Hand-over after my round of our packaging dealers.

Their customers are small packing halls that stack cartons by hand, two shifts a day. They want a six-axis arm for picking and palletizing, on its own stand, with a suction hand. It works with the control cabinet we already sell. Expect 300 a year.

- Rated load 12 kg at the flange, hand included, centred 80 mm in front of it. Reach 1,440 mm to the wrist centre.
- Cartons up to 200 mm high: 9 kg lifted from above, 4 kg tilted any way. Eight a minute, repeating within ±0.5 mm, as some go into fitted trays.
- With the cups facing down, 1 m from the robot's centre, it picks anywhere from 300 to 1,500 mm above the floor. It swings through 300°, for two pallets and a conveyor.
- Floor space 600 × 600 mm, floor cable and plug apart. At most 300 kg complete, for small goods lifts.
- Dry hall, 5 to 40 °C, cardboard dust, 6 bar air.
- Flange to ISO 9409-1-50-4-M6. Foot: four M16 on a 260 mm square and two 12 mm dowels, because dealers also use frames of their own. Cabinet: 200 V servo outputs, 24 V brakes, one floor cable with a 60-pole plug.
- ISO 10218-1: the three main axes must be held even if one runs past its end at full speed.
- Dealers keep stock. After 12 months unplugged, the arm must still know its position. Their fitters change any motor on site in half a day with hand tools, and set the zero again without measuring gear.

It may cost us €11,000 to build, without the cabinet.

We machine, weld, cut and fold sheet, paint and assemble in house. Foundries, moulders, forges, gear cutters, platers, printing bureaus and harness makers are regular suppliers.

# The design

**Reach and standing height**

Links of 614 mm and 640 mm, with a 200 mm elbow offset and the shoulder 155 mm in front of the swing axis, reach 155 + 614 + √(640² + 200²) = 1,440 mm.

With the cups down, their lips lie 275 mm below the wrist centre and 161 mm in front of it. A 600 mm stand puts the shoulder at 1,050 mm, near the middle of the wrist's band of 575 to 1,775 mm.

| Choice | Taken | Rejected | Why |
|---|---|---|---|
| Height | 600 mm stand | arm on the floor | cups at 1 m rise only to 450 + 1,087 − 275 = 1,262 mm |
| Floor anchors | inside the stand, reached through side windows | outside the 490 mm walls | about 60 mm more each side makes 610 mm |
| Swing drive | motor on the axis, solid reducer | hollow reducer, motor beside it | dearer reducer and another gear pair; the €11,000 decides |
| Shoulder | no balancer | spring balancer | the drive carries the arm alone |
| Tilt and tool motors | in the forearm | at the elbow, with nested shafts | moves 1.6 kg back by about 0.3 m, which saves only 5 Nm at the shoulder, and adds shafts and gears |

**What each axis must hold**

I budget 26 kg for the lower arm, 16.5 kg for the elbow, 6.6 kg for the forearm and 1.6 kg for the wrist. Stretched out with 12 kg, the shoulder needs about 450 Nm. Efficiency is taken as 0.8 for the main axes and 0.73 for the wrist.

| Axis | Needs, Nm | Motor gives, Nm | Rated / peak used, Nm | Speed |
|---|---|---|---|---|
| S, swing | acceleration only | 5.73 × 105 × 0.8 = 481 | 412 / 1,029 | 260°/s |
| L, shoulder | 450 | 5.73 × 121 × 0.8 = 555 | 520 / 1,370 | 230°/s |
| U, elbow | 160 | 3.18 × 107.66 × 0.8 = 274 | 245 / 612 | 260°/s |
| R, roll | 22 | 0.477 × 75 × 0.73 = 26 | 26 / 90 | 470°/s |
| B, tilt | 22 | 0.477 × 80 × 21/22 × 0.73 = 27 | 24 / 51 | 470°/s |
| T, tool | 7 | 0.477 × 50 × 21/22 × 0.73 = 17 | 11 / 23 | 700°/s |

Three motor types serve six axes, which keeps cost and dealers' stock down. Cycloidal reducers drive the main axes. About 1 arcminute of lost motion is 0.42 mm at full reach, where a 3 arcminute planetary gear would give 1.3 mm. Their own bearings carry the links, so the lower arm hangs on one side only.

**Iron below, aluminium above**

Base, column and lower arm are ductile iron. At the swing drive's peak I estimate 110 MPa at the lower arm's cable windows, where iron endures about 200. The column sees an estimated 165, and a break there would drop the arm, so it needs a margin of 1.5. The common grade would leave 200 / 165 = 1.2. The column is therefore to be cast in EN-GJS-700-2; the model still names only ductile iron. Smooth bars of that grade endure about 280, which leaves 280 / 165 = 1.7. What the cast skin takes off has to be worked out, and the column thickened if less than 1.5 remains. That grade stretches only 2% before it breaks. The stop pin and crush tubes limit the force when an axis runs past its end, but not when the arm strikes a pallet or a frame on its way, so the column has to be tested for that blow too. Above the elbow every kilogram loads two drives, so the castings there are aluminium.

**A wrist too narrow for its motors**

A 112 mm motor can't stand across an 86 mm fork. Both motors lie lengthwise. Mitre gears turn each drive outward, and a belt in each cheek runs 162 mm to the tilt axis. Eccentric idlers tighten the belts. B has a flat strain wave set built into the left cheek. T's reducer sits in the wrist's nose, fed by another mitre pair on the tilt axis.

**Running past the ends**

A full-speed swing carries ½ × 62 kg m² × (4.54 rad/s)² = 640 J. A rib on the column meets a 24 mm ductile pin, which bends. L and U meet buffers on soft steel tubes, which fold. All bear their drive's stall, and are renewed after a crash.

**Holding cardboard**

Four 60 mm cups, counted at 55 mm, hold 4 × 2,376 mm² × 0.05 MPa = 475 N. Leakage of 40 Nl/min faces an ejector that gives 42 at −61 kPa; hoses and swivel lose an estimated 11 kPa.

Tipping is the limit: (475 − 88) N × 33 mm = 12.8 Nm. A 9 kg carton 200 mm high uses 9 Nm at 10 m/s², too near for cardboard, which is usually given twice the hold. A swing also pulls slantwise across the cups, which stand 33 and 40 mm off centre, so only 33 × 40 / √(33² + 40²) = 25 mm counts. Half the suction leaves (238 − 88) N × 25 mm = 3.8 Nm, so the controller is set to keep loaded moves below 4 m/s². The vacuum crosses T between two O-rings in a swivel ring, so the hose doesn't wind up.

**Cables that turn**

The harness rolls in a loop round the swing axis, on a greased liner. Conduits with slack cross shoulder and elbow. Fine wires twist along the roll axis: 200° over 242 mm. A 2.4 Ah battery at 0.2 mA keeps the encoders' count for 12,000 h.

**Processes at 300 a year**

This volume doesn't carry dies for large castings.

| Pieces | Material | Process and what it asks |
|---|---|---|
| Base, column, lower arm | ductile iron, for the column EN-GJS-700-2 | cored sand castings, milled; 1.5° draft, 3 mm stock |
| Elbow casing, forearm tube, wrist housing | A356 | the same |
| Wrist body, gear lid, side covers, hand body, cup plate | 6061-T6 | milled |
| Swivel ring | 6061-T6 | turned, milled, hard anodised for its seals |
| Stand | S235 | laser-cut, welded |
| Panels, guards, lids, brackets | S235, 5052 | laser-cut, some bent |
| Hand adapter | S355 | laser-cut, bent |
| Zero marks, trunnion shim, hand shield | stainless 304 | laser-cut; the shield also bent |
| Shafts, spur gears | 42CrMo4 | turned; gears hobbed |
| Bearing carriers, flange, spigot | C45 | turned |
| Stop pin; crush tubes | S355; S235 | turned |
| Elbow cover; loop liner | ABS; HDPE | moulded; the cover's screw flutes open along the pull |
| Wire sleeve; hose holder | acetal | turned; milled |
| Encoder board; its box | FR4; PA12 | etched; powder printed |

Motors, reducers, mitre gears, belts, bearings, ejector and cups are bought.

**Building and servicing**

The harness's rolling loop is tied in, the base is screwed under the column with its two drives, and the whole goes onto the stand. The lower arm follows, then the upper arm with its bench-built wrist, then wiring, covers and hand.

To reach a B or T motor, the fitter removes the elbow cover and one plug. He draws the forearm's eight screws through that hole, one at every 45° of roll, and unplugs the motors at a hatch. The roll drive stays shut. An 8 mm gauge pin sets S, L and U to known angles, a key sets R, and 4 mm pins set B and T.

**Against the brief**

- 12 kg at 80 mm: met for torque on every axis. Casting stresses are to be tested, the column's first, at an estimated 165 MPa, and so is the column's hold when the arm strikes something fixed.
- Reach: met, 1,440 mm.
- Cartons: met for torque; B sees about 16 Nm with 9 kg and 21 Nm with 4 kg tilted. Grip is to be tested, since the ejector has little flow to spare.
- Eight a minute: to be tested. A loaded swing of 150° is held to about 100°/s, so that a carton 1 m out stays under 4 m/s², and takes about 2.2 s of the 7.5 s.
- ±0.5 mm: to be tested.
- Picking band: met, with the hand pointing outward and B bent 54° at most.
- Swing: met, 340°.
- Floor: met, 510 mm square at the floor and 534 mm deep over the rear connectors.
- Mass: met by estimate, 253 kg; to be weighed.
- Flange, foot, servo outputs, brakes, air: met.
- One floor cable: missed, as the ejector's supply and signals need a second lead to the base. They take five cores and the plug has two poles free; will you accept that lead?
- Hall conditions: to be tested.
- End stops: missed at L. Its tube takes 20 kN × 20 mm = 400 J, but an arm overrunning backward brings 370 J, and its weight about 450 Nm × 0.2 rad = 90 J more. L needs a longer or stronger tube. The spinning rotors' energy must still be added on all three axes, and the stops then tested.
- Two shifts a day: not shown; the lives of reducers, belts and cables are still to be calculated.
- 12 months unplugged: met, 16 months.
- Motor change in half a day: missed at L and U, to be tested on the other axes. A motor takes its brake along, and a dead one may have left the arm in any pose. Adjustable bolt-on struts must first hold it there, against 450 Nm at L and 160 Nm at U. Their seats on the links, their lengths and their sections have to be worked out.
- Zero without measuring gear: met, with pins and a key; the hand comes off for T, and the right side cover for B.
- €11,000: not costed. The solid swing reducer, three motor types, sand castings and missing balancer serve it.

Trade-offs I accept: crash parts are used up, and the hand limits tilt to ±125°.

The roll wires twist hard, 830° a metre, which is more than robot cable is usually rated for. This stays open: either a twisting test proves their life, or they need a longer free length or less roll.

The model that follows doesn't have the struts or L's longer or stronger tube yet, and can't be released without them.

design.py (build123d, millimetres) builds the pieces and their assembly, and ends with product, the parts list, where each made piece names the folder of its shop programs. Its other words: bodies: what moves as one, the first standing still; joins: how the copies of a body hold; joints: a tree, each at 0 in the pose drawn; couples: gears, screws, belts and cables; order: each copy with the way it comes from, and how far; show: about six seconds of the product at work; stands: false if it is held, hung or bolted down; mounted: what a wall, door or bench holds; yearly: how many are made in a year; spec: the ratings, loads, sizes and flows of such a product; drives: what moves each axis; tools: tool points with their payload; harnesses: wires and cables with their ends, holds and runs, cut to length; tolerances: datums, sizes and fits that matter, by piece. Part 1 of 5:

FILE: design.py
"""Six-axis picking and palletizing arm, 12 kg and 1,440 mm, on its pedestal, with a suction hand."""
import math
from bisect import bisect
from collections import defaultdict, namedtuple
from functools import cache
from itertools import accumulate

from build123d import *


# ---------------------------------------------------------------- skeleton
# Each link has a frame of its own: x forward, y to the robot's left, z up.
PEDESTAL_H = 600
SHOULDER_X, SHOULDER_Z = 155, 450
ARM_L, ELBOW_Z, FOREARM_L, FLANGE_X = 614, 200, 640, 100
HAND_ANGLE = 45
POSE = {"S": 23.5, "L": 30, "U": -33, "R": 36, "B": 20, "T": -22}
LIMITS = {"S": (-170, 170), "L": (-90, 155), "U": (-85, 150), "R": (-200, 200), "B": (-135, 135), "T": (-455, 455)}  # the short fork tilts 135 each way
MASTER = {"S": 5, "L": -30, "U": 14}  # here the zero marks' notches meet and a gauge pin enters both links; R, B and T are keyed or pinned at 0

STOCK, DRAFT = 3, 1.5  # on the castings
EDGE_BREAK = 0.3  # on cut edges that a hand meets
PITCH = {3: 0.5, 4: 0.7, 5: 0.8, 6: 1, 8: 1.25, 10: 1.5, 12: 1.75, 16: 2}
CLEAR = {3: 3.4, 4: 4.5, 5: 5.5, 6: 6.6, 8: 9, 10: 11, 16: 18}
HEAD = {3: (5.5, 2.5), 4: (7, 3), 5: (8.5, 4), 6: (10, 5), 8: (13, 6), 10: (16, 8), 16: (24, 14)}  # ISO 4762: across, key

# ---------------------------------------------------------------- bought drives
# Cycloidal reducers of the RV-60N (L), RV-42N (S) and RV-25N (U) sizes; wall: from the motor's face to the reducer's seat
Cycloid = namedtuple("Cycloid", "flange_d flange_t spigot_d spigot_l case_l case_pcd case_m phase carrier_d carrier_l carrier_pcd carrier_m wall")
RV60 = Cycloid(183, 18, 160, 17, 44, 171, 6, 11.25, 140, 52, 105, 10, 40)
RV42 = Cycloid(159, 18, 136, 15, 42, 147, 6, 11.25, 118, 50, 90, 10, 37)
RV25 = Cycloid(133, 16, 113, 13, 40, 123, 5, 0, 94, 48, 70, 8, 34)
CASE_SCREWS, CARRIER_SCREWS = 16, 9
MOTOR_W, MOTOR_FLANGE_T, MOTOR_PILOT_D, MOTOR_PCD, MOTOR_SHAFT_D, MOTOR_SHAFT_L = 130, 12, 110, 145, 19, 40
STATOR_LONG, STATOR_SHORT, BRAKE_L, ENCODER_L = 94, 68, 40, 36
INPUT_D, SEAL_D, SEAL_W, SEAL_FLOOR = 30, 45, 7, 14
KEY_W, KEY_L, KEY_Z = 6, 25, -25  # DIN 6885
SERVO_W, SERVO_FLANGE_T, SERVO_PILOT_D, SERVO_PCD, SERVO_SHAFT_L = 40, 5, 30, 46, 25  # wrist motors
SERVO_STATOR_L, SERVO_BRAKE_L, SERVO_ENCODER_L = 62, 30, 20
SHAFT_D, FLAT_Y = 8, 3  # all wrist shafts and their flats
FIT, REAM_STOCK = 0.04, 0.2  # clearance of a pilot, off the shaft; what a reamer takes
FOOT_PIN_SINK, LID_PIN_SINK, TUBE_PIN_SINK = 18, 10, 9  # how deep the locating pins are pressed in
PIN_PRESS = {12: 0.039, 8: 0.032, 5: 0.027}  # a diamond pin's shank over its hole: ISO 286 s6 in H7
BEARING_GRIP, BEARING_SLIP = 0.009, 0.01  # one ring of each C3 ball bearing is pressed (k5, M6), and the other slides (H7, g6)
WRIST_SLIP, SHIM_T = 0.004, 0.5  # the push fit of the B bearings' free rings; each shim is picked at assembly from 0.2 to 0.8, and drawn at its mean

# ---------------------------------------------------------------- pedestal and base
PEDESTAL_W, PEDESTAL_X, TOP_T, WALL_T = 490, 8, 20, 5
SOLE_W, SOLE_T, ANCHOR_PITCH = 510, 20, 420  # the anchors are reached through the side windows
WINDOW_W, WINDOW_H = 310, 350
GUARD_LEG, GUARD_W, GUARD_T = 76, 34, 8
FOOT_W, FOOT_T, FOOT_PITCH, DOWEL_X = 300, 20, 260, 98
RING_R, RING_H, BASE_WALL, BASE_RELIEF, BASE_FLOOR = 143, 173, 12, 5, 18
BOX_X, BOX_FRONT, BOX_W, BOX_NECK_W, BOX_H = -232, -180, 288, 190, 140
POST_R, POST_PLATE = 68, 20
PANEL_W, PANEL_H, PANEL_T, PANEL_Z = 280, 132, 4, 71
PANEL_SCREWS = [(u, v) for u in (-133, 0, 133) for v in (-59, 59)]  # on the panel: u to the right, v up
SOCKET_U, SOCKET_W, SOCKET_H, SOCKET_PITCH = -77, 66, 84, (54, 72)
AIR_AT, USER_AT, EARTH_AT, EARTH_POST_L = (-3, 34), (-3, -8), (106, 50), 30
BOND_AT, LUG_T = (-165, -172), 1  # the pedestal's earth screw, and a cable lug under a head
LID_AT, LID_W, LID_H, LID_T = (77, -9), 100, 86, 2
LID_SCREWS = [(-43, 36), (43, -22)]
STOP_X, STOP_BOSS_D, STOP_BOSS_T, DRAIN_D = -163, 48, 40, 8
STOP_PIN_D, STOP_PIN_H, STOP_NECK_D, STOP_NECK_W, STOP_NECK_Z, STOP_SINK, S_DOG_Z = 24, 34, 21, 6, -30, 5, 159
LINER_R, LINER_IN, LINER_T, LINER_H, LINER_DRAFT, LINER_CHAMFER, LINER_ARC = 124.5, 94, 2.5, 132, 1, 2.5, (-140, 120)
LINER_END_DRAFT = 4  # the mould's halves shut on each other along the liner's two ends
MARK_BLOCK, MARK_BLOCK_TOP = [(-205, 143, 4), (-205, 126, 4), (-195, 120, 6), (-195, 90, 5), (-158, 90, 5), (-158, 132, 5), (-182, 143, 5)], 165
BOX_PAD_X, BOX_SCREWS_Y, BOX_HOLES_Y = -216, (65, -76), (13, 27)

# ---------------------------------------------------------------- column
TUB_BOTTOM, TUB_FLOOR, TUB_RIM, TUB_WALL, HOOD_TOP = 178, 192, 260, 11, 376
TUB_HALF, TUB_FRONT, OUTLET_X = 165, 173, 15
BOWL_AT, BOWL_R, BOWL_FOOT_R = (20, 12), 264, 205  # the tail leans in toward the floor
TUB_PLAN = [(TUB_FRONT, -TUB_HALF, 122), (TUB_FRONT, TUB_HALF, 122), (-149, TUB_HALF, 20), (-152, 118, 18), (-190, 112, 20), (-270, -26, 195),
            (-157, -TUB_HALF, 24), (-85, -TUB_HALF, 60), (-15, -212, 20), (OUTLET_X, -212, 16), (OUTLET_X, -TUB_HALF, 4)]
HOOD_FLANK = [(-215, 240, 0), (-215, 263, 0), (-168, 263, 0), (-156, 296, 30), (-92, 308, 55), (-40, 371, 0)]  # y, z: the right wall sweeps in to the shoulder
RIM_LEFT = [(52, 263, 90), (128, 336, 200), (160, 384, 0)]  # x, z
PILLAR_X = 76
RIM_RIGHT = [(22, 263, 20), (PILLAR_X + 1, 296, 25), (PILLAR_X + 1, 384, 0)]
SHOULDER_R, SHOULDER_FACE, L_MOTOR_Y, S_MOTOR_Z = 93, -11, -2, 164
BLEND_R, BLEND_SINK, BLEND_TOP_R, BLEND_SETBACK = 35, 0.5, 4, 2  # between the hood's front wall and the shoulder, under the L motor
HUB_R, WELL_R, S_GREASE_R, WEB_Y = 86, 88, 72, (-40, -15)
GREASE_PIPE_L = 76
TAB_TOP, TAB_T, TAB_MARK, TAB_PIN, EAR_TOP, EAR_Y, EAR_PIN = 185, 12, (-170, 147), (-179, 117), 560, (-40, -26), (88, 545)
COVER_T, COVER_EDGE, COVER_NOTCH_R = 2.5, -66, 86
COVER_SCREWS = [(-76, 103), (-76, 63), (-76, -63), (-76, 149), (-76, -152), (-140, -147), (-189, -89), (-210, -4), (-189, 89), (-126, 138)]
OUTLET_SCREWS = [(-52, -176), (4, -158)]
EYE_BOSSES, PLUG_BOSSES = [(-138, 154), (-45, -112)], [(-32, 143), (-161, -149)]
SIDE_PADS, SIDE_PAD_Z, SIDE_PAD_Y = (54, -26), (190, 240), 171
LOOP_R = 113  # the harness's rolling loop round the S axis
BOARD_AT, BOARD_W, BOARD_H, BOARD_T, BOARD_PITCH, STANDOFF_H = (-133, 64), 84, 48, 1.6, (76, 40), 8
BOARD_BOSS_H, LID_POST_H, PLUG_ROOM, CASE_WALL, CASE_FLOOR, CASE_SPLIT, CASE_LIP, GROMMET_D = 17, 15, 28, 2.4, 2, 15.5, 3, 10  # the board's box

# ---------------------------------------------------------------- lower arm
# along the arm, outer face, inner face, half width
ARM_ROWS = [(-88, -122, -80, 88), (8, -128, -82, 88), (80, -152, -102, 74), (150, -171, -121, 56), (230, -174, -125, 50), (330, -168, -120, 49),
            (410, -157, -109, 48), (480, -142, -94, 48), (545, -117, -68, 55), (608, -96, -47, 63), (677, -88, -44, 63)]
# At the S drive's peak torque the windows' edges see about 110 MPa, so the arm is of ductile iron, which endures 200
ARM_FULL, ARM_WALL = 5, 7
OVAL_RIM, OVAL_RIM_H = 10, 8  # round each window, inside
Hub = namedtuple("Hub", "z r skirt floor cap room_d cap_d")  # y of the skirt's edge, of the screws' floor and of the cap's seat
L_HUB, U_HUB = Hub(0, 91, -68, -109, -126, 124, 144), Hub(ARM_L, 67, -33, -69, -88, 86, 108)
CAP_T = 3
OVALS, OVAL_L, OVAL_W = [(229, -125, 0), (477, -95, 16)], 52, 36  # along the arm, its inner face there, and that face's slope
PAD_Z, PAD_Y, PAD_SLANT, PAD_STEP, PAD_L, PAD_END = 318, -118, 5, 92, 62, 50
HOSE_GUARD_Y, HOSE_GUARD_W, HOSE_GUARD_T, HOSE_GUARD_PITCH = -171, 80, 2, 130
HOSE_GUARD_L, HOSE_GUARD_H, GUARD_COVER_TOP, GUARD_POST_L, GUARD_POST_D = 192, 20, 56, 35, 4.2
SNOUT_R, ARM_SNOUT_L, CONDUIT_D, LEAD_D = 18, (80, 50), 19.2, 7
ARM_SNOUTS = [((0, -170, 82), (0, -148, 170)), ((28, -148, 504), (0, -120, 458))]  # mouth and root

# ---------------------------------------------------------------- elbow casing
NECK_ANGLE = 45
# along the neck, across from and to, y from and to, fullness, widest line
NECK_ROWS = [(-90, -90, 90, -4, 36, 4, 20), (8, -90, 90, -5, 46, 4, 20), (60, -82, 66, -11, 53, 4, 12), (110, -76, 36, -26, 57, 3.5, 0),
             (160, -71, 18, -45, 58, 3, 0), (220, -73, 14, -59, 61, 2.8, 0), (300, -78, 10, -56, 57, 2.6, 0)]
# x, z from and to about the R axis, y from and to, fullness, widest line
BARREL_ROWS = [(89, -78, 62, -60, 60, 2.5, 0), (130, -78, 66, -65, 65, 2.4, 0), (200, -76, 67, -66, 66, 2.2, 0), (257, -65, 65, -65, 65, 2, 0)]
CASING_WALL, CASING_REAR, CASING_FRONT, BULKHEAD_X, U_MOTOR_Y, DISH_D = 7, 92, 254, 200, 26, 170
DOME_L, DOME_WALL = 88, 3
DOME_SCREWS = [(sy * 42, z) for sy in (-1, 1) for z in (34, -50)]  # y, z about the R axis
R_FIXED_X, R_OUTPUT_X, R_FIXED_D, R_OUTPUT_D, R_FIXED_PCD, R_OUTPUT_PCD, R_FLANGE_T, R_SCREWS = 212, 258, 85, 110, 75, 102, 16, 8  # size 25
R_SHAFT_D, SLEEVE_D, SLEEVE_BORE, SLEEVE_L = 34, 24, 20, 90
R_NOTCH_R, T_PIN_R = 59.5, 27  # the floor of the R axis's zero keyway, and the T axis's gauge pin
MODULE, R_GEAR_Z, R_PINION_Z, GEAR_W, GEAR_X, BACKLASH = 1, 48, 32, 9, 184, 0.08
R_CENTRES = MODULE * (R_GEAR_Z + R_PINION_Z) / 2
R_MOTOR_X, GEAR_LID_T, GEAR_LID_R = 175, 8, 45
PLUG_PLATE_T, CLAMP_X, WRIST_BUNDLE_D = 2, 38, 8  # the wrist's wires are clamped here, and twist from here to the bush in the forearm
CASING_SNOUT, CASING_SNOUT_L = (165, -72, 120), 28  # it points along the U axis, so that the conduit swings in a wide bow
SADDLE_Z, SADDLE_X, SADDLE_PITCH, SADDLE_L, SADDLE_T = 282, 180, 80, 124, 4
SADDLE_LEFT, SADDLE_RIGHT, SADDLE_DROP = 75, 100, 86  # the long leg stays a finger's 25 clear of the rolling forearm

# ---------------------------------------------------------------- forearm and wrist (x from the wrist centre)
TUBE_REAR, TUBE_FRONT, TUBE_WALL, TUBE_LUG_T, TUBE_WASHER_T = -385, -215, 4.5, 12, 2
TUBE_ROWS = [(-388, 63), (-368, 62), (-320, 55), (-262, 50), (-212, 49.5)]  # x, radius
TUBE_SCREWS, TUBE_DOWEL_Y = [(sy * 31, sz * 15) for sy in (-1, 1) for sz in (-1, 1)], 36
HATCH_X, HATCH_Z, HATCH_L, HATCH_W, HATCH_T = -337, -63, 76, 60, 2
HATCH_SCREWS = [(-28, -21), (-28, 21), (31, 0)]
FORK_HALF, FORK_GAP, FORK_R, NOTCH_X, NOTCH_H, FORK_H = 43, 29, 43, -79, 39, 47
CHEEK_BEVEL_Z, CHEEK_BEVEL = 23, 17  # the cheeks' inner edges give way to the T reducer
BELT_FLOOR, SIDE_COVER_T, SIDE_COVER_X = 35, 8, -194
WINDOW_X, WINDOW_HALF = (-136, -92), 29
SERVO_Z, BELT_CENTRES, MITRE_BACK, MITRE_Z, MITRE_L = 20.5, 162, 20, 20, 13
MITRE_X = -math.sqrt(BELT_CENTRES ** 2 - SERVO_Z ** 2)
BELT_SLANT = math.degrees(math.asin(SERVO_Z / BELT_CENTRES))
SERVO_X = MITRE_X - (MITRE_BACK - MITRE_L) - SERVO_SHAFT_L
SIDE_SCREWS, CLAMP_SCREWS = [(38.5, 0), (-187, 30), (-187, -30)], [(-50, 33), (-50, -33)]  # x, z
CARTRIDGE_IN, CARTRIDGE_OUT, CARTRIDGE_D, TRUNNION_D, CARTRIDGE_RIM = MITRE_BACK + SHIM_T, 38, 24, 43, 7  # from the mitres' apex
BEARING_D, BEARING_W, WRIST_BEARING_BORE, WRIST_BEARING_D, WRIST_BEARING_W = 16, 5, 40, 52, 7  # 688 and 6808
PULLEY_BEARING_BORE, PULLEY_BEARING_D = 9, 17  # 689
BELT_PITCH, BELT_W, BELT_BACK, BELT_L = 3, 6, 1.3, 390
PULLEY_AT, PULLEY_W, REAR_PULLEY_Z, FRONT_PULLEY_Z = 39, 9, 22, 21
IDLER_U, IDLER_BORE, IDLER_D, IDLER_W, IDLER_THROW = 75, 17, 26, 5, 3.5  # a 6803 on an eccentric presses on each belt's back
# B: a flat strain wave set of the CSD-20-2A size with the big bore, 70 x 14, built into the left cheek; y of its boss and of its circular spline
B_SET_D, B_SET_L, B_SPLINE_T, B_PCD, B_CUP_D, B_BOSS_D, B_BOSS_T, B_BOSS_BORE, B_OUTPUT_PCD, B_SCREWS = 70, 14, 6, 62, 51, 32, 3, 20, 26, 12
B_OUTPUT_Y, B_HUB_T, B_RING_D, B_RING_T, B_CAP_T = 23, 2, 56, 2, 2.5
B_SPLINE_Y, B_POST_Y = B_OUTPUT_Y + B_SET_L - B_SPLINE_T, B_OUTPUT_Y - B_HUB_T
WRIST_R, WRIST_HALF, NOSE_X, WRIST_PAD_ANGLE = 39, 27.5, 53, 55
# T: a flat strain wave unit of the CSD-17-2UH size, 62 x 26.5 with its crossed-roller bearing
T_CASE_D, T_CASE_L, T_SPIGOT_D, T_SPIGOT_L, T_PCD, T_CUP_D, T_OUTPUT_D, T_OUTPUT_X, T_OUTPUT_PCD = 62, 22, 49.5, 2, 56, 44, 38, 77.5, 22
T_PILOT_D, HUB_D = 14, T_OUTPUT_D - 0.2
FLANGE_D, FLANGE_T, FLANGE_PCD, FLANGE_RECESS_D, FLANGE_RECESS = 63, 11, 50, 31.5, 6  # ISO 9409-1-50-4-M6
HOSE_Y, VACUUM_HOSE_D, VACUUM_BORE = 78, 8, 6

# ---------------------------------------------------------------- hand (u across, v down from the flange's centre)
ADAPTER_T, ADAPTER_W, ADAPTER_LEG, ADAPTER_END = 5, 62, 30, 72
HAND_W, HAND_D, HAND_TOP, HIP_W, HIP_TOP, BAR_W, BAR_TOP, BAR_END = 62, 16, 32, 84, 86, 164, 130, 152
ADAPTER_SCREWS = [(u, v) for u in (-24, 0, 24) for v in (40, 62)]
SHIELD_SCREWS, CHEEK_SCREWS = [(-21, 92), (21, 92)], [(side * u, v) for side in (-1, 1) for u, v in ((76, 137), (67, 137), (36, 94), (36, 105))]
CHEEK_SLOTS, CHEEK_SLOT_W, CHEEK_SLOT_L = [(46, 62), (57, 78), (68, 94)], 3.5, 16
CHEEK_T, SHIELD_T, SHIELD_W, SHIELD_SHOULDER, SHIELD_KNEE, SHIELD_END = 3, 2, 122, 117, 156, 182
# Four cups hold 475 N at the -50 kPa of cardboard, and 12 Nm against tipping; their lips stand 23 below the shield and draw in 15
CUP_D, CUP_H, CUP_U, CUP_FRONT, CUP_BACK, CUP_PLATE_L, CUP_PLATE_T, CUP_LEG_W = 60, 36, 33, 70, 150, 164, 16, 20


# ================================================================ drawing aids
X, Y, Z = Vector(1, 0, 0), Vector(0, 1, 0), Vector(0, 0, 1)
FLIP = Rot(180, 0, 0)
CUT, KEEP = Mode.SUBTRACT, Mode.INTERSECT


def spot(point, up, across=None):
    """A place whose z is `up` and whose x is `across`."""
    up = Vector(up).normalized()
    across = Vector(across) if across else (Y if abs(up.X) > 0.9 else X)
    return Plane(point, across - up * across.dot(up), up).location


def lift(places, by):
    return [p * Pos(0, 0, by) for p in places]


def grid(place, points):
    return [place * Pos(u, v) for u, v in points]


def corners(a, b):
    return [(i * a / 2, j * b / 2) for i in (-1, 1) for j in (-1, 1)]


def polar(r, angle):
    return r * math.cos(math.radians(angle)), r * math.sin(math.radians(angle))


def circle_of(pcd, count, phase=0):
    return [polar(pcd / 2, phase + 360 * k / count) for k in range(count)]


def outline(points):
    """A flat face through corners (u, v) or (u, v, radius)."""
    tips, ends, edges = [Vector(*p[:2]) for p in points], [], []
    for k, (tip, point) in enumerate(zip(tips, points)):
        r = point[2] if len(point) > 2 else 0
        back, on = (tips[k - 1] - tip).normalized(), (tips[(k + 1) % len(tips)] - tip).normalized()
        half = math.radians(back.get_angle(on)) / 2
        ends.append((tip + back * (r / math.tan(half)), tip + on * (r / math.tan(half))))
        if r:
            edges.append(Edge.make_three_point_arc(ends[-1][0], tip + (back + on).normalized() * (r / math.sin(half) - r), ends[-1][1]))
    edges += [Edge.make_line(a[1], b[0]) for a, b in zip(ends, ends[1:] + ends[:1]) if (a[1] - b[0]).length > 1e-6]
    face = Face(Wire(edges))
    return face if face.normal_at().Z > 0 else -face


def oblong(u0, u1, v0, v1, r=0):
    return outline([(u0, v0, r), (u1, v0, r), (u1, v1, r), (u0, v1, r)])


def tile(w, h, r=0, at=(0, 0)):
    return oblong(at[0] - w / 2, at[0] + w / 2, at[1] - h / 2, at[1] + h / 2, r)


def disc(d, at=(0, 0)):
    return Face(Wire.make_circle(d / 2, Plane((*at, 0))))


def both_sides(half):
    """Corners of an outline that is symmetric in u."""
    return half + [(-p[0], *p[1:]) for p in reversed(half)]


def pierced(face, *holes):
    return face.cut(*holes).face()


def discs(d, points):
    return [disc(d, p) for p in points]


def prism(face, z0, z1, place=Pos(), mode=Mode.ADD, taper=0):
    """Extrudes a face (or several) from z0 to z1 of a place."""
    faces, start = face if isinstance(face, list) else [face], place * Pos(0, 0, z0)
    if taper:
        solids = [Solid.extrude_taper(f, f.normal_at() * abs(z1 - z0), taper) for f in faces]
        add([start * (s if (s.center().Z > 0) == (z1 > z0) else s.mirror(Plane.XY)) for s in solids], mode=mode)
    else:
        extrude([start * f for f in faces], z1 - z0, Plane(start).z_dir, mode=mode)


def turned(profile, places=(Pos(),), mode=Mode.ADD):
    """Revolves corners (r, z) or (r, z, radius) about the z of each place."""
    solid = Solid.revolve(Plane.XZ * outline(profile), 360, Axis.Z)
    add([p * solid for p in places], mode=mode)


def tube_profile(bore, d, z0, z1):
    return [(bore / 2, z0), (d / 2, z0), (d / 2, z1), (bore / 2, z1)]


def section(x, y0, y1, z0, z1, n, mid, slope):
    """The outline across X at x. n: 2 an ellipse, 6 nearly square. Both halves lean in from mid by slope, the draft."""
    y, half, edges = (y0 + y1) / 2, (y1 - y0) / 2, []
    for high in (z1 - mid, z0 - mid):
        lean = min(slope * abs(high), 0.6 * half)
        turns = [k * math.pi / 400 for k in range(401)]
        rise = [abs(math.sin(t)) ** (2 / n) if 0 < k < 400 else 0 for k, t in enumerate(turns)]
        fine = [Vector(x, y + (half - lean * r) * math.copysign(abs(math.cos(t)) ** (2 / n), math.cos(t)), mid + high * r) for t, r in zip(turns, rise)]
        run = [0, *accumulate((b - a).length for a, b in zip(fine, fine[1:]))]
        marks = [(bisect(run, s := run[-1] * k / 12) - 1, s) for k in range(1, 12)]
        points = [fine[0], *(fine[i] + (fine[i + 1] - fine[i]) * ((s - run[i]) / (run[i + 1] - run[i])) for i, s in marks), fine[-1]]
        ways = [Vector(0, -lean, way * high).normalized() * (run[-1] / 12) for way in (1, -1)]
        edges.append(Edge.make_spline(points, ways, parameters=list(range(13)), scale=False))
    return Wire(edges)


def closed_end(row, depth, how):
    """Rows that close an end over depth, as a "dome" or as a barrel about "y" or "z"."""
    x, y0, y1, z0, z1, n, mid = row
    y, rows = (y0 + y1) / 2, []
    for f in (0.12, 0.2, 0.3, 0.4, 0.5, 0.6, 0.7, 0.8, 0.87, 0.93, 0.97, 0.99, 1):
        fy, fz = {"dome": (f, f), "y": (1, f), "z": (f, 1 - (1 - f) ** 4 * 0.4)}[how]
        rows.append((x + depth * (1 - math.sqrt(1 - f * f)), y + (y0 - y) * fy, y + (y1 - y) * fy, mid + (z0 - mid) * fz, mid + (z1 - mid) * fz, n, mid))
    return rows


def even(rows):
    """Rows at even steps, on curves that pass through the given ones and never overshoot them."""
    steps = [math.hypot(b[0] - a[0], max(abs(v - u) for u, v in zip(a[1:5], b[1:5]))) for a, b in zip(rows, rows[1:])]
    rates = [[(v - u) / h for u, v in zip(a, b)] for a, b, h in zip(rows, rows[1:], steps)]
    slopes = [rates[0], *([2 * p * q / (p + q) if p * q > 0 else 0 for p, q in zip(a, b)] for a, b in zip(rates, rates[1:])), rates[-1]]
    out, count = [], min(max(round(sum(steps) / 15), 12), 40)
    for i in range(count):
        s, k = i * sum(steps) / (count - 1), 0
        while k < len(steps) - 1 and s > steps[k]:
            s, k = s - steps[k], k + 1
        t, h = s / steps[k], steps[k]
        out.append([(1 + 2 * t) * (1 - t) ** 2 * a + t * (1 - t) ** 2 * h * p + t * t * (3 - 2 * t) * b + t * t * (t - 1) * h * q
                    for a, b, p, q in zip(rows[k], rows[k + 1], slopes[k], slopes[k + 1])])
    return out


def flowing(rows, at, wall=0, start=None, end=None):
    """A smooth solid along the X of a plane through rows (x, y0, y1, z0, z1, n, mid); with wall, the room inside it."""
    def beside(rows, k):
        return rows[max(k - 1, 0)], rows[min(k + 1, len(rows) - 1)]

    def rate(pair, i):
        return (pair[1][i] - pair[0][i]) / (pair[1][0] - pair[0][0])

    rows = [(r[0], *(r[i] + wall * math.hypot(1, rate(beside(rows, k), i)) * (1 if i % 2 else -1) for i in range(1, 5)), *r[5:]) for k, r in enumerate(rows)]
    if start:
        rows = closed_end((rows[0][0] + wall, *rows[0][1:]), start[0] - wall, start[1]) + rows[1:]
    if end:
        rows = rows[:-1] + closed_end((rows[-1][0] - wall, *rows[-1][1:]), wall - end[0], end[1])[::-1]
    rows = even(rows)
    steep = [min(math.hypot(1, max(abs(rate(beside(rows, k), i)) for i in (1, 2))), 4) for k in range(len(rows))]
    return Solid.make_loft([at * section(*r, math.tan(math.radians(DRAFT)) * s) for r, s in zip(rows, steep)])


# ---------------------------------------------------------------- sheet metal
Sheet = namedtuple("Sheet", "flat t bends", defaults=((),))  # bends: (u where it starts, angle), all along v, outward from u = 0
K_FACTOR = 0.43


def bend_radius(t):
    return 1.5 * t


def allowance(t, angle=90):
    return math.radians(abs(angle)) * (bend_radius(t) + K_FACTOR * t)


def folded(sheet):
    """A piece cut from sheet and bent."""
    flat, t, far = sheet.flat, sheet.t, 2000
    with BuildPart() as piece:
        for side in (1, -1):
            place, done = Pos(), 0
            for start, angle in [b for b in sheet.bends if b[0] * side > 0] + [(side * far, 0)]:
                if strip := flat & oblong(*sorted((done, start)), -far, far):
                    prism(list(strip.faces()), 0, t, place)
                if angle:
                    done = start + side * allowance(t, angle)
                    zone = (flat & oblong(*sorted((start, done)), -far, far)).bounding_box()
                    centre = Vector(start, 0, t + bend_radius(t) if angle > 0 else -bend_radius(t))
                    edge = Plane.YZ.offset(start) * oblong(zone.min.Y, zone.max.Y, 0, t)
                    add(place * Solid.revolve(edge, abs(angle), Axis(centre, Y * -math.copysign(1, side * angle))))
                    place = place * Pos(centre) * Rot(0, -side * angle, 0) * Pos(-centre) * Pos(start - done, 0, 0)
    return piece.part


# ---------------------------------------------------------------- machined features; a place's z points out of the metal
Bore = namedtuple("Bore", "name at d depth over lead fit", defaults=(0, 0, False))
Pocket = namedtuple("Pocket", "name at shape depth over", defaults=(0,))
Groove = namedtuple("Groove", "name at d island depth lead", defaults=(0,))
Facing = namedtuple("Facing", "name at shape over", defaults=(STOCK,))
Holes = namedtuple("Holes", "name at d depth over kind m thread pitch", defaults=(0, "drill", 0, 0, 0))
FACE_MILL_R, DRILL_POINT = 25, 118


def tapped(name, at, m, length, pitch=0, over=0, run_out=3):
    pitch = pitch or PITCH[m]
    return Holes(name, at, round(m - pitch, 1), length + run_out * pitch, over, "tap", m, length, pitch)


def reamed(name, at, d, length, run_out=1):
    return Holes(name, at, d - REAM_STOCK, length + run_out, 0, "ream", d, length)


def point_length(holes):
    return 0 if holes.kind == "flat" else holes.d / 2 / math.tan(math.radians(DRILL_POINT / 2))


def spot_faced(name, at, d, over=STOCK):
    return Holes(name, at, d, 0, over, "flat")


def faced(name, at, u0, u1, v0, v1, over=STOCK):
    return Facing(name, at, oblong(u0, u1, v0, v1, FACE_MILL_R), over)


def machine(features):
    """Takes the machined features out of the part in hand."""
    for f in features:
        if isinstance(f, Facing):
            prism(f.shape, 0, f.over + 1, f.at, CUT)
        elif isinstance(f, Pocket):
            prism(f.shape, -f.depth, f.over + 1, f.at, CUT)
        elif isinstance(f, Groove):
            r = f.island / 2
            turned([*([(r - f.lead, 0), (r, -f.lead)] if f.lead else [(r, 0)]), (r, -f.depth), (f.d / 2, -f.depth), (f.d / 2, 0)], [f.at], CUT)
        elif isinstance(f, Bore):
            r, top = f.d / 2, f.over + 0.5
            mouth = [(r, -f.lead), (r + f.lead, 0), (0, 0)] if f.lead else [(r, top), (0, top)]
            turned([(0, -f.depth), (r, -f.depth), *mouth], [f.at], CUT)
        else:
            r, top = f.d / 2, f.over + 0.5
            mouth = [(r, -f.thread)] * (f.thread < f.depth) + [(f.m / 2, -f.thread), (f.m / 2, top)] if f.m else [(r, top)]
            turned([(0, -f.depth - point_length(f)), (r, -f.depth), *mouth, (0, top)], f.at, CUT)


def machined_casting(outer, room, features):
    with BuildPart() as piece:
        add(outer)
        add(room, mode=CUT)
        machine(features)
    return piece.part


# ---------------------------------------------------------------- what the three main joints share
MOTOR_HOLES, SERVO_HOLES = circle_of(MOTOR_PCD, 4, 45), circle_of(SERVO_PCD, 2, 45)
S_DRIVE = spot((0, 0, S_MOTOR_Z), Z, Y)  # on the motor's face, z toward its encoder, x toward its plugs
L_DRIVE = spot((SHOULDER_X, L_MOTOR_Y, SHOULDER_Z), Y, -X)
U_DRIVE = spot((0, U_MOTOR_Y, 0), Y, Z)
S_CARRIER = Pos(0, 0, S_MOTOR_Z - RV42.wall - RV42.carrier_l)  # on the link that the carrier is bolted to
L_CARRIER = spot((0, L_MOTOR_Y - RV60.wall - RV60.carrier_l, 0), Y, Z)
U_CARRIER = spot((0, U_MOTOR_Y - RV25.wall - RV25.carrier_l, ARM_L), Y, Z)
MARK_L, MARK_W, MARK_T, MARK_TIP, GAUGE_D = 38, 12, 2, 2, 8
MARK_HOLES = [(-13, 0), (13, 0)]
# Two pads of the lower arm are the dogs of L and U. Half a degree past either limit, one meets a polyurethane buffer on a mild steel crush tube in a cast lug.
# A tube bears its drive's stall (15 and 7.5 kN). An overrun at full speed (370 and 100 J) folds it, and it is renewed: L takes 20 kN over 20 mm, U 10 kN over 15 mm
L_DOG_X, L_DOG_Y, L_DOG_Z, U_DOG_X, U_DOG_Y, U_DOG_Z = -105, (-100, -69), (-48, 18), (-20, 27), -48, (506, 552)
BUFFER_D, BUFFER_H, OVERRUN = 20, 6, 0.5
Crush = namedtuple("Crush", "bore length")
L_CRUSH, U_CRUSH = Crush(17, 43), Crush(18, 33)
CRUSH_HEAD, CRUSH_COLLAR_D, CRUSH_COLLAR_T, CRUSH_FOOT, CRUSH_GRIP = 9, 24, 2, 8, 0.05
LUG_W, LUG_L, LUG_ROOT_L, U_LUG_TOP, U_WEB_Y = 32, 24, 42, 117, (-26, 32)
L_LUG_TIP = 12.5  # short of the arm's zero mark, which swings past


def arm_on_column(angle):
    return Pos(SHOULDER_X, 0, SHOULDER_Z) * Rot(0, angle, 0)


def elbow_on_arm(angle):
    return Pos(0, 0, ARM_L) * Rot(0, -angle, 0)


# A crush tube's seat: z toward the dog, y away from the joint's axis
L_BUFFERS = [arm_on_column(limit + side * OVERRUN) * spot((x, -74, z + side * (BUFFER_H + L_CRUSH.length)), Z * -side, Y * -side)
             for side, limit, x, z in zip((-1, 1), LIMITS["L"], (-94, -102), L_DOG_Z)]
U_BUFFERS = [elbow_on_arm(limit - side * OVERRUN).inverse() * spot((x + side * (BUFFER_H + U_CRUSH.length), -54, ARM_L - 82), X * -side, Y * side)
             for side, limit, x in zip((-1, 1), LIMITS["U"][::-1], U_DOG_X)]


def buffer_lugs(seats, face, root, tip=LUG_W / 2):
    """Each lug stands out from its link's face (y), with a buttress behind it, and runs on into the link as far as root."""
    for seat in seats:
        side, y, half = Plane(seat).x_dir.Y, seat.position.Y, LUG_W / 2
        profile = [(-tip, 0, 1), (root - y, 0, 0), (root - y, -LUG_ROOT_L, 0), (face - y, -LUG_ROOT_L, 0), (-tip, -LUG_L, 8)]
        prism(outline([(side * u, v, radius) for u, v, radius in profile]), -half, half, seat * Plane.XZ.location)


def crush_seats(axis, seats):
    return [reamed(f"{axis} crush tube", [seat], BUFFER_D, CRUSH_FOOT + 0.5, run_out=0) for seat in seats]


def crush_outside(size):
    r, foot, collar = BUFFER_D / 2, (BUFFER_D + CRUSH_GRIP) / 2, CRUSH_COLLAR_D / 2
    return [(r, size.length), (r, CRUSH_COLLAR_T), (collar, CRUSH_COLLAR_T), (collar, 0), (foot, 0), (foot, 0.6 - CRUSH_FOOT), (foot - 0.3, -CRUSH_FOOT)]


def crush_cuts(size):
    return [Holes("bore", [Pos(0, 0, -CRUSH_FOOT) * FLIP], size.bore, CRUSH_FOOT + size.length - CRUSH_HEAD), tapped("buffer", [Pos(0, 0, size.length)], 6, CRUSH_HEAD + 3)]


def make_crush_tube(size):
    with BuildPart() as piece:
        turned([(0, size.length), *crush_outside(size), (0, -CRUSH_FOOT)])
        machine(crush_cuts(size))
    return piece.part


def key_notch(at):
    """Half of a 4 mm keyway across the R joint's seam, which a key enters at zero only"""
    return Pocket("R zero notch", at, oblong(-2, 2, R_NOTCH_R, R_NOTCH_R + 9, 1.6), 6)


def case_holes(size):
    return circle_of(size.case_pcd, CASE_SCREWS, size.phase)


def carrier_holes(size):
    return circle_of(size.carrier_pcd, CARRIER_SCREWS)


def reducer_seat(drive, size):
    return drive * Pos(0, 0, -size.wall) * FLIP


def drive_seats(axis, drive, size, face_d, motor_over, reducer_over):
    seat = reducer_seat(drive, size)
    return [faced("L motor face", drive, -100, 100, -MOTOR_W / 2 - 4, 100) if axis == "L" else Bore(f"{axis} motor face", drive, DISH_D, 0, motor_over),
            Bore(f"{axis} motor pilot", drive, MOTOR_PILOT_D, 6, lead=0 if axis == "S" else 0.8, fit=True),
            Bore(f"{axis} seal seat", drive * Pos(0, 0, -6), SEAL_D, SEAL_FLOOR - 6, lead=0.8, fit=True),
            Bore(f"{axis} input bore", drive * Pos(0, 0, -SEAL_FLOOR), INPUT_D + 8, 9),
            tapped(f"{axis} motor screws", grid(drive, MOTOR_HOLES), 8, 15, run_out=1.6),  # blind: they stop 3 short of the grease room
            Bore(f"{axis} reducer face", seat, face_d, 0, reducer_over),
            Bore(f"{axis} reducer spigot", seat, size.spigot_d, size.spigot_l + 1, lead=1, fit=True),
            tapped(f"{axis} reducer screws", grid(seat, case_holes(size)), size.case_m, 2 * size.case_m + 2)]


PLUG_L, PLUG_SINK = 8, 2.5  # DIN 906 M10x1


def grease_ports(ports, depth, over=STOCK):
    return [cut for at in ports for cut in (tapped("grease port", [at], 10, PLUG_L + PLUG_SINK + 1.5, 1, over), Holes("grease way", [at], 5, depth))]


def mark_holes(marks):
    return [tapped("zero mark screws", grid(m, MARK_HOLES), 3, 7) for m in marks]


TIE_REACH, TIE_H, TIE_FOOT = 16, 8, 3  # a tie saddle: from its screw to the middle of its bridge, the bridge's top, the foot


def tie_holes(saddles):
    return [tapped("tie saddle screw", [s * Pos(0, TIE_REACH)], 4, 9) for s in saddles]


# ================================================================ pedestal
FOOT_BOLTS = corners(FOOT_PITCH, FOOT_PITCH)
FOOT_DOWELS = [(DOWEL_X, FOOT_PITCH / 2), (DOWEL_X, -FOOT_PITCH / 2)]
WALL_H = PEDESTAL_H - TOP_T - SOLE_T
SOLE_SHAPE, SOLE_WINDOW = tile(SOLE_W, SOLE_W, 20), tile(300, 300, 40)
SOLE = Sheet(pierced(SOLE_SHAPE, SOLE_WINDOW, *discs(CLEAR[16], corners(ANCHOR_PITCH, ANCHOR_PITCH))), SOLE_T)
END_WALL = Sheet(tile(PEDESTAL_W, WALL_H), WALL_T)
SIDE_WALL = Sheet(pierced(tile(PEDESTAL_W - 2 * WALL_T, WALL_H), tile(WINDOW_W, WINDOW_H, 10)), WALL_T)
TOP_PLATE = Sheet(tile(PEDESTAL_W, PEDESTAL_W, at=(PEDESTAL_X, 0)), TOP_T)
TOP_PLATE_CUTS = [tapped("foot bolts", grid(Pos(0, 0, TOP_T), FOOT_BOLTS), 16, TOP_T + 4), tapped("earth screw", [Pos(*BOND_AT, TOP_T)], 4, 9),
                  reamed("dowels", grid(Pos(0, 0, TOP_T), FOOT_DOWELS), 12, TOP_T + 2)]


def make_sole_plate():
    return folded(SOLE)


def make_end_wall():
    return folded(END_WALL)


def make_side_wall():
    return folded(SIDE_WALL)


def make_top_plate():
    with BuildPart() as piece:
        prism(TOP_PLATE.flat, 0, TOP_T)
        machine(TOP_PLATE_CUTS)
    return piece.part


def make_corner_guard():
    """Foam angle over a top corner, which is its origin."""
    out, leg, inner = GUARD_T, GUARD_T - GUARD_LEG, GUARD_T - GUARD_W
    with BuildPart() as piece:
        prism(outline([(out, out), (leg, out), (leg, inner), (inner, inner), (inner, leg), (out, leg)]), inner, out)
        fillet([e for e in piece.edges() if sum(abs(v - out) < 0.01 for v in e.center()) == 2], 11)
        prism(oblong(2 * leg, 0, 2 * leg, 0), 2 * inner, 0, mode=CUT)
    return piece.part


# ================================================================ base
PANEL = spot((BOX_X, 0, PANEL_Z), -X, -Y)
BASE_RIB = spot((-168, 116, BOX_H + 5), Z, (-0.82, 0.57, 0))
S_MARK, S_MASTER = spot((*TAB_MARK, TAB_TOP), Z, (-1, -0.1, 0)), Pos(0, 0, MARK_BLOCK_TOP - TAB_TOP) * Rot(0, 0, MASTER["S"])
BASE_MARK = spot((S_MASTER * S_MARK * Pos(0, MARK_TIP)).position, Z, (-1, 0.25, 0)) * Pos(0, -MARK_TIP)
BOX_SCREWS, BOX_HOLES = ([Pos(BOX_PAD_X, y, BOX_H + 2) for y in row] for row in (BOX_SCREWS_Y, BOX_HOLES_Y))  # for the user's cable clips
# A ductile pin meets the column's dog a degree past either end of S. An overrun at full speed (640 J) bends it 35 degrees at 43 kN; the dog bears 65.
# A bent pin is sawn off and dropped into the connector box, and a new one goes in from there
S_STOP = Pos(STOP_X, 0, BOX_H + 2 - STOP_SINK)
STOP_SCREW = S_STOP * spot((-STOP_BOSS_D / 2, 0, STOP_NECK_Z), -X)
LINER, LINER_SCREWS = Pos(0, 0, BASE_FLOOR), [polar(84, angle) for angle in (-115, -10, 95)]
BASE_DRAINS = circle_of(176, 4, 45)
BASE_TIES = [spot((-118, 48, BASE_FLOOR), Z, (-0.8, -0.6, 0)), spot((*polar(LOOP_R, 128), BASE_FLOOR), Z, (*polar(1, 218), 0))]
POST_UNDER = S_CARRIER * Pos(0, 0, -POST_PLATE) * FLIP
BASE_CUTS = [Holes("drains", grid(Pos(0, 0, BASE_FLOOR), BASE_DRAINS), DRAIN_D, BASE_FLOOR),
             faced("sole", FLIP, BOX_X - 18, FOOT_W / 2 + 34, -165, 165, STOCK + 1),
             spot_faced("carrier screw seats", grid(POST_UNDER, carrier_holes(RV42)), 18),
             Holes("carrier screws", grid(POST_UNDER, carrier_holes(RV42)), CLEAR[10], POST_PLATE + 9),
             Bore("post top", S_CARRIER * Pos(0, 0, 4), 2 * POST_R + 8, 0, STOCK),
             Bore("carrier pilot", S_CARRIER * Pos(0, 0, 4), RV42.carrier_d, 4, lead=1, fit=True),
             spot_faced("foot bolt seats", grid(Pos(0, 0, FOOT_T), FOOT_BOLTS), 32),
             Holes("foot bolts", grid(FLIP, FOOT_BOLTS), CLEAR[16], FOOT_T + 3),
             reamed("dowels", grid(FLIP, FOOT_DOWELS), 12, FOOT_T + 3),
             Bore("stop pin's room to bend", S_STOP * Pos(0, 0, STOP_SINK), STOP_PIN_D + 10, STOP_SINK),
             reamed("stop pin", [S_STOP], STOP_PIN_D, STOP_BOSS_T + 2), tapped("stop pin's set screw", [STOP_SCREW], 6, 16),
             tapped("liner screws", grid(LINER, LINER_SCREWS), 4, 9),
             faced("panel seat", PANEL, -162, 162, -90, 90),
             tapped("panel screws", grid(PANEL, PANEL_SCREWS), 5, 11),
             tapped("clip screws", BOX_SCREWS + BOX_HOLES, 5, 9.5, run_out=1.6), reamed("S gauge pin", [S_MASTER * Pos(*TAB_PIN, TAB_TOP)], GAUGE_D, 12),
             *mark_holes([BASE_MARK]), *tie_holes(BASE_TIES)]


def box_plan(inset, rear):
    wide, neck, front = BOX_W / 2 - inset, BOX_NECK_W / 2 - inset, BOX_FRONT - inset
    half = [(rear, -wide, 0), (front, -wide, 14), (front, -neck, 14), (-60, -neck, 0)]
    return outline(half + [(x, -y, r) for x, y, r in reversed(half)])


@cache
def base_outer():
    with BuildPart() as piece:
        prism(box_plan(-2, BOX_X - 20), -STOCK, BOX_H, taper=DRAFT)
        fillet(piece.edges().group_by(Axis.Z)[-1], 4)
        prism(oblong(-300, BOX_X - STOCK, -200, 200), -10, 200, mode=CUT)
        prism(tile(FOOT_W, FOOT_W, 18), -STOCK, FOOT_T + 2, taper=DRAFT)
        prism(oblong(100, FOOT_W / 2 + 18, -60, 60, 10), -STOCK, FOOT_T + 2, taper=DRAFT)  # datum lug
        turned([(0, 0), (RING_R + 5, 0), (RING_R + 5, FOOT_T + 1.5), (RING_R, FOOT_T + 5, 6), (RING_R - 4, RING_H, 3), (0, RING_H)])
        prism(oblong(-80, 27, -16, 30, 8), -STOCK - BASE_RIB.position.Z, 0, BASE_RIB, taper=DRAFT)
        prism(outline(MARK_BLOCK), MARK_BLOCK_TOP, -STOCK, taper=-1)
        prism(oblong(-175, -140, 85, 134, 4), -STOCK, FOOT_T + 2, taper=DRAFT)
        prism([disc(28, (BOX_PAD_X + 2, 107)), disc(STOP_BOSS_D - 6, (STOP_X, 0)), tile(22, 46, 4, (BOX_PAD_X, BOX_SCREWS_Y[1])), tile(18, 34, 8, (BOX_PAD_X, sum(BOX_HOLES_Y) / 2)),
               disc(18, (BOX_PAD_X, BOX_SCREWS_Y[0]))], BOX_H - 3, BOX_H + 2, taper=10)
    return piece.part


@cache
def base_room():
    inside, post_top = RING_R - BASE_WALL, S_CARRIER.position.Z + 4 + STOCK
    under = S_CARRIER.position.Z - POST_PLATE - 2
    with BuildPart() as room:
        prism(box_plan(BASE_WALL + 5, BOX_X - 12), BASE_FLOOR, BOX_H - BASE_WALL)
        prism(outline([(-210, 124), (-180, 124, 12), (-100, 68), (-210, 60)]), BASE_FLOOR, BOX_H - BASE_WALL)  # behind the socket
        prism(oblong(-90, 0, -150, 150), 0, 200, mode=CUT)
        prism(disc(STOP_BOSS_D), -STOP_BOSS_T, 0, S_STOP, CUT)
        prism([tile(18, 24, 6, p) for p in PANEL_SCREWS], -22, 20, PANEL, CUT)
        turned([(0, post_top), (POST_R, post_top), (POST_R + 2, BASE_FLOOR, 5), (inside, BASE_FLOOR), (inside - 4, RING_H + 5), (0, RING_H + 5)])
        turned([(0, -8), (inside - 8, -8), (inside - 10, BASE_RELIEF, 4), (POST_R - 10, BASE_RELIEF, 5), (POST_R - 11, under, 2), (0, under)])
    return room.part


def make_base():
    return machined_casting(base_outer(), base_room(), BASE_CUTS)


STOP_PIN_R = (STOP_PIN_D - FIT) / 2
STOP_PIN_PROFILE = [(STOP_PIN_R - 2, STOP_PIN_H), (STOP_PIN_R, STOP_PIN_H - 2), (STOP_PIN_R, -STOP_BOSS_T)]


def make_stop_pin():
    with BuildPart() as piece:
        turned([(0, STOP_PIN_H), *STOP_PIN_PROFILE, (0, -STOP_BOSS_T)])
        turned(tube_profile(STOP_NECK_D, STOP_PIN_D + 1, -STOP_NECK_W / 2, STOP_NECK_W / 2), [Pos(0, 0, STOP_NECK_Z)], CUT)
    return piece.part


LINER_RIM = LINER_R + LINER_H * math.tan(math.radians(LINER_DRAFT))
LINER_FACE = [(LINER_RIM - LINER_T, LINER_H), (LINER_R - LINER_T, LINER_T + LINER_CHAMFER), (LINER_R - LINER_T - LINER_CHAMFER, LINER_T)]


def liner_gap():
    """Leaves the way from the connector box open."""
    start, stop = LINER_ARC
    with BuildPart() as gap:
        prism(outline([(0, 0), *[polar(2 * RING_R, angle) for angle in (stop, (start + stop) / 2 + 180, start)]]), 0, LINER_H, taper=LINER_END_DRAFT)
    return gap.part


def make_loop_liner():
    """The greased trough in which the harness's loop rolls, clear of the casting's floor and wall."""
    corner = LINER_CHAMFER + 0.6 * LINER_T
    with BuildPart() as piece:
        turned([(LINER_IN, 0), (LINER_R - corner, 0), (LINER_R, corner), (LINER_RIM, LINER_H), *LINER_FACE, (LINER_IN, LINER_T)])
        add(liner_gap(), mode=CUT)
        prism([Pos(u, v) * Rot(0, 0, math.degrees(math.atan2(v, u))) * pierced(oblong(-7, 18, -8, 8, 4), disc(CLEAR[4])) for u, v in LINER_SCREWS], 0, LINER_T)
    return piece.part


SOCKET_SCREWS = [(SOCKET_U + u, v) for u, v in corners(*SOCKET_PITCH)]
PANEL_SHEET = Sheet(pierced(tile(PANEL_W, PANEL_H, 3), tile(40, 56, 4, (SOCKET_U, 0)), tile(LID_W - 26, LID_H - 22, 5, LID_AT), *discs(CLEAR[5], PANEL_SCREWS)), PANEL_T)
PANEL_CUTS = [tapped("socket and earth screws", grid(Pos(0, 0, PANEL_T), SOCKET_SCREWS + [EARTH_AT]), 4, PANEL_T + 2),
              tapped("lid screws", grid(Pos(*LID_AT, PANEL_T), LID_SCREWS), 4, PANEL_T + 2),
              tapped("air inlet", [Pos(*AIR_AT, PANEL_T)], 14, PANEL_T + 3, 1), tapped("user socket", [Pos(*USER_AT, PANEL_T)], 20, PANEL_T + 3, 1)]
BATTERY_LID = Sheet(pierced(tile(LID_W, LID_H, 3), *discs(CLEAR[4], LID_SCREWS)), LID_T)


def make_connector_panel():
    with BuildPart() as piece:
        prism(PANEL_SHEET.flat, 0, PANEL_T)
        machine(PANEL_CUTS)
    return piece.part


def make_battery_lid():
    return folded(BATTERY_LID)

# ================================================================ column
SIDEWAYS = Plane.XZ.location  # u is x, v is z, and its own z runs along -y
ENDWAYS = Plane.YZ.location  # u is y, v is z
RIM = Pos(0, 0, TUB_RIM)
COLUMN_MARKS = [S_MARK, spot((90, sum(EAR_Y) / 2, EAR_TOP), Z, -X)]
L_PIN = spot((EAR_PIN[0], EAR_Y[1], EAR_PIN[1]), Y)
SHOULDER_HOLES = grid(L_DRIVE * Pos(0, 0, SHOULDER_FACE - L_MOTOR_Y), [(side * u, v) for side in (-1, 1) for u, v in ((19, 81), (28, 78))])
SHOULDER_EYE = L_BUFFERS[1] * Pos(L_BUFFERS[1].position.Y - sum(WEB_Y) / 2, 2)  # with the tray's two it surrounds the centre of mass
OUTLETS = [spot((OUTLET_X + 3, -186, z), X) for z in (240, 207)]  # harness and tool line
BOARD = Pos(*BOARD_AT, TUB_FLOOR + BOARD_BOSS_H)
BOARD_HOLES = corners(*BOARD_PITCH)
S_GREASE = [spot((0, -S_GREASE_R, S_MOTOR_Z), (-0.12, -0.27, 1)), spot((-S_GREASE_R, 0, S_MOTOR_Z), (-0.36, 0, 1))]  # the inlet's pipe, and the outlet
L_GREASE = [spot(Vector(SHOULDER_X, L_MOTOR_Y - RV60.wall + RV60.spigot_l + 1, SHOULDER_Z) + out * SHOULDER_R, out, (1, -1, 1)) for out in (Z, X)]
COLUMN_TIES = [spot((*polar(LOOP_R, 135), TUB_BOTTOM - 26), -Z, (*polar(1, 52), 0)),  # under the floor
               spot((-118, -66, TUB_FLOOR), Z, (0.3, -0.95, 0)), spot((-86, -118, TUB_FLOOR), Z, (1, -1, 0)), spot((72, -105, TUB_FLOOR), Z, (0.8, 0.6, 0)),
               spot((TUB_FRONT - TUB_WALL - 8, 34, 275), -X, Z)]
COLUMN_DRAINS = [(100, 80), (125, 15), (-20, 112), (45, -115), (0, -125), (-160, -20)]
COLUMN_CUTS = [Holes("drains", grid(Pos(0, 0, TUB_FLOOR), COLUMN_DRAINS), DRAIN_D, TUB_FLOOR - TUB_BOTTOM + 2),
               *drive_seats("S", S_DRIVE, RV42, 180, STOCK, STOCK), *drive_seats("L", L_DRIVE, RV60, 187, STOCK, 20),
               faced("cover seat", RIM, -250, COVER_EDGE + 2, -205, 205), faced("outlet lid seat", RIM, -100, OUTLET_X + 5, -245, -128),
               tapped("cover screws", grid(RIM, COVER_SCREWS + OUTLET_SCREWS), 5, 10),
               spot_faced("bolt seats", grid(RIM, [EYE_BOSSES[1], PLUG_BOSSES[0]]), 32), tapped("lifting eyes", grid(RIM, EYE_BOSSES), 8, 15),
               tapped("front lifting eye", [SHOULDER_EYE], 8, 15), *crush_seats("L", L_BUFFERS),
               tapped("transport bolts", grid(RIM, PLUG_BOSSES), 8, 10),
               tapped("board standoffs", grid(BOARD, BOARD_HOLES), 3, 8),
               tapped("side pads", [spot((x, SIDE_PAD_Y, z), Y) for x in SIDE_PADS for z in SIDE_PAD_Z], 8, 8),
               tapped("harness outlet", OUTLETS[:1], 25, 22, 1.5), tapped("tool line outlet", OUTLETS[1:], 25, 22, 1.5),
               *grease_ports(S_GREASE, 26), *grease_ports(L_GREASE, 40, 2 * STOCK),
               Holes("sight hole", [S_MARK * Pos(0, 9)], 16, TAB_T + 1), reamed("S gauge pin", [Pos(*TAB_PIN, TAB_TOP - TAB_T) * FLIP], GAUGE_D, TAB_T + 1),
               spot_faced("L gauge pin's seat", [L_PIN * Pos(0, 0, -2)], 15, 2), reamed("L gauge pin", [L_PIN], GAUGE_D, EAR_Y[1] - EAR_Y[0] + 1),
               tapped("clip holes on the shoulder", SHOULDER_HOLES, 4, 7), tapped("clip holes on the rim", grid(RIM * Pos(0, TUB_HALF - TUB_WALL / 2, STOCK), [(-17, 0), (-50, 0)]), 4, 8),
               *mark_holes(COLUMN_MARKS), *tie_holes(COLUMN_TIES)]


def bowl(inset):
    turned([(0, 168), (BOWL_FOOT_R - inset * 1.2, 168), (BOWL_R - inset * 1.2, 270, 200), (BOWL_R - inset * 1.2, 420), (0, 420)], [Pos(*BOWL_AT)], KEEP)


def tub_body(inset, bottom):
    """The tray and the hood that rises from it to the shoulder."""
    plan = Face(outline(TUB_PLAN).outer_wire().offset_2d(-inset)) if inset else outline(TUB_PLAN)
    plan = plan if plan.normal_at().Z > 0 else -plan
    flank = [(y + inset * 0.8, z - inset * 0.8, r) for y, z, r in HOOD_FLANK[3:]]
    ledge = [(-260, TUB_RIM + STOCK), (HOOD_FLANK[2][0] + inset, TUB_RIM + STOCK)]
    with BuildPart() as body:
        prism(plan, TUB_RIM + STOCK, bottom, taper=DRAFT)
        fillet(body.edges().group_by(Axis.Z)[0], 3 if inset else 12)
        prism(plan, TUB_RIM + STOCK, HOOD_TOP + inset, taper=DRAFT)
        bowl(inset)
        prism(outline([*ledge, *flank, (flank[-1][0], 420), (-260, 420)]), -300, 300, ENDWAYS, CUT)
    return body.part


def shoulder_plate():
    """Carries the L reducer on its right face and the motor on its left."""
    x, z, r = SHOULDER_X, SHOULDER_Z, SHOULDER_R
    with BuildPart() as plate:
        prism(outline([(x + r, z + r, r), (x - r, z + r, r), (x - r, z - 30, 100), (PILLAR_X, z - 80, 100), (PILLAR_X, z - 135, 45), (x + 5, z - 195, 18), (x + r, z - 40, 100)]),
              -SHOULDER_FACE, RV60.wall - L_MOTOR_Y - 1, SIDEWAYS)
        fillet(plate.edges().group_by(Axis.Y)[-1], 14)
        fillet(plate.edges().group_by(Axis.Y)[0], 4)
    return plate.part


def shoulder_blend():
    """The hood's front wall props the shoulder: it flares into it on both sides, and runs up into the motor's pad"""
    root, foot, run = TUB_WALL / 2 - BLEND_SINK, SHOULDER_FACE - BLEND_SINK, BLEND_R + 1
    side = [(root + run, foot - 1, 0), (root + run, foot, 0), (root, foot, BLEND_R), (root, foot + run, 0)]
    wall = Pos(TUB_FRONT - TUB_WALL / 2, 0, TUB_RIM + STOCK) * Rot(0, -DRAFT, 0)
    face = shoulder_plate().faces().sort_by(Axis.Y)[-1]
    with BuildPart() as blend:
        prism(outline(both_sides(side)), 0, SHOULDER_Z - MOTOR_W / 2 - TUB_RIM, wall)
        extrude(face, run, both=True, mode=KEEP)
        prism(oblong(L_MOTOR_Y - BLEND_SETBACK, run, HOOD_TOP, SHOULDER_Z, BLEND_TOP_R), SHOULDER_X - SHOULDER_R, SHOULDER_X + SHOULDER_R, ENDWAYS, CUT)
    return blend.part


def stop_web():
    """Ties both lugs of the L stops to each other and to the shoulder"""
    low, high = L_BUFFERS
    rim = [(low, LUG_W / 2, 2 * LUG_W), (low, LUG_W / 2, -LUG_ROOT_L), (high, LUG_W / 2, -LUG_ROOT_L), (high, LUG_W / 2, 0), (high, -2 * LUG_W, 0)]
    return outline([(p.X, p.Z) for p in ((seat * Pos(0, v, z)).position for seat, v, z in rim)])


@cache
def column_outer():
    rim = TUB_RIM + STOCK
    with BuildPart() as piece:
        add(tub_body(0, TUB_BOTTOM))
        prism(outline([(-300, rim), *RIM_LEFT, (-300, RIM_LEFT[-1][1])]), -200, 25, SIDEWAYS, CUT)
        prism(outline([(-300, rim), *RIM_RIGHT, (-300, RIM_RIGHT[-1][1])]), 25, 250, SIDEWAYS, CUT)
        add(column_inside())
        prism([tile(26, 76, 12, (x, sum(SIDE_PAD_Z) / 2)) for x in SIDE_PADS], -TUB_HALF + 9, -SIDE_PAD_Y, SIDEWAYS, taper=5)
        prism(outline([(75, 130), (145, 60), (145, 156, 12), (104, 166, 10)]), 185, 207)  # fork-lift lug
        prism(outline([(-105, 158), (-190, 156, 4), (-194, 60, 20), (-150, 50), (-105, 100)]), TAB_TOP - TAB_T, TAB_TOP)  # zero mark tab
        prism(oblong(141, 180, -16, 16, 5), rim, S_DOG_Z, taper=DRAFT)  # the stop dog runs up the front wall as a rib
        prism(oblong(-205, -160, 188, 258, 8), -18, OUTLET_X + 3, ENDWAYS)
    return piece.part
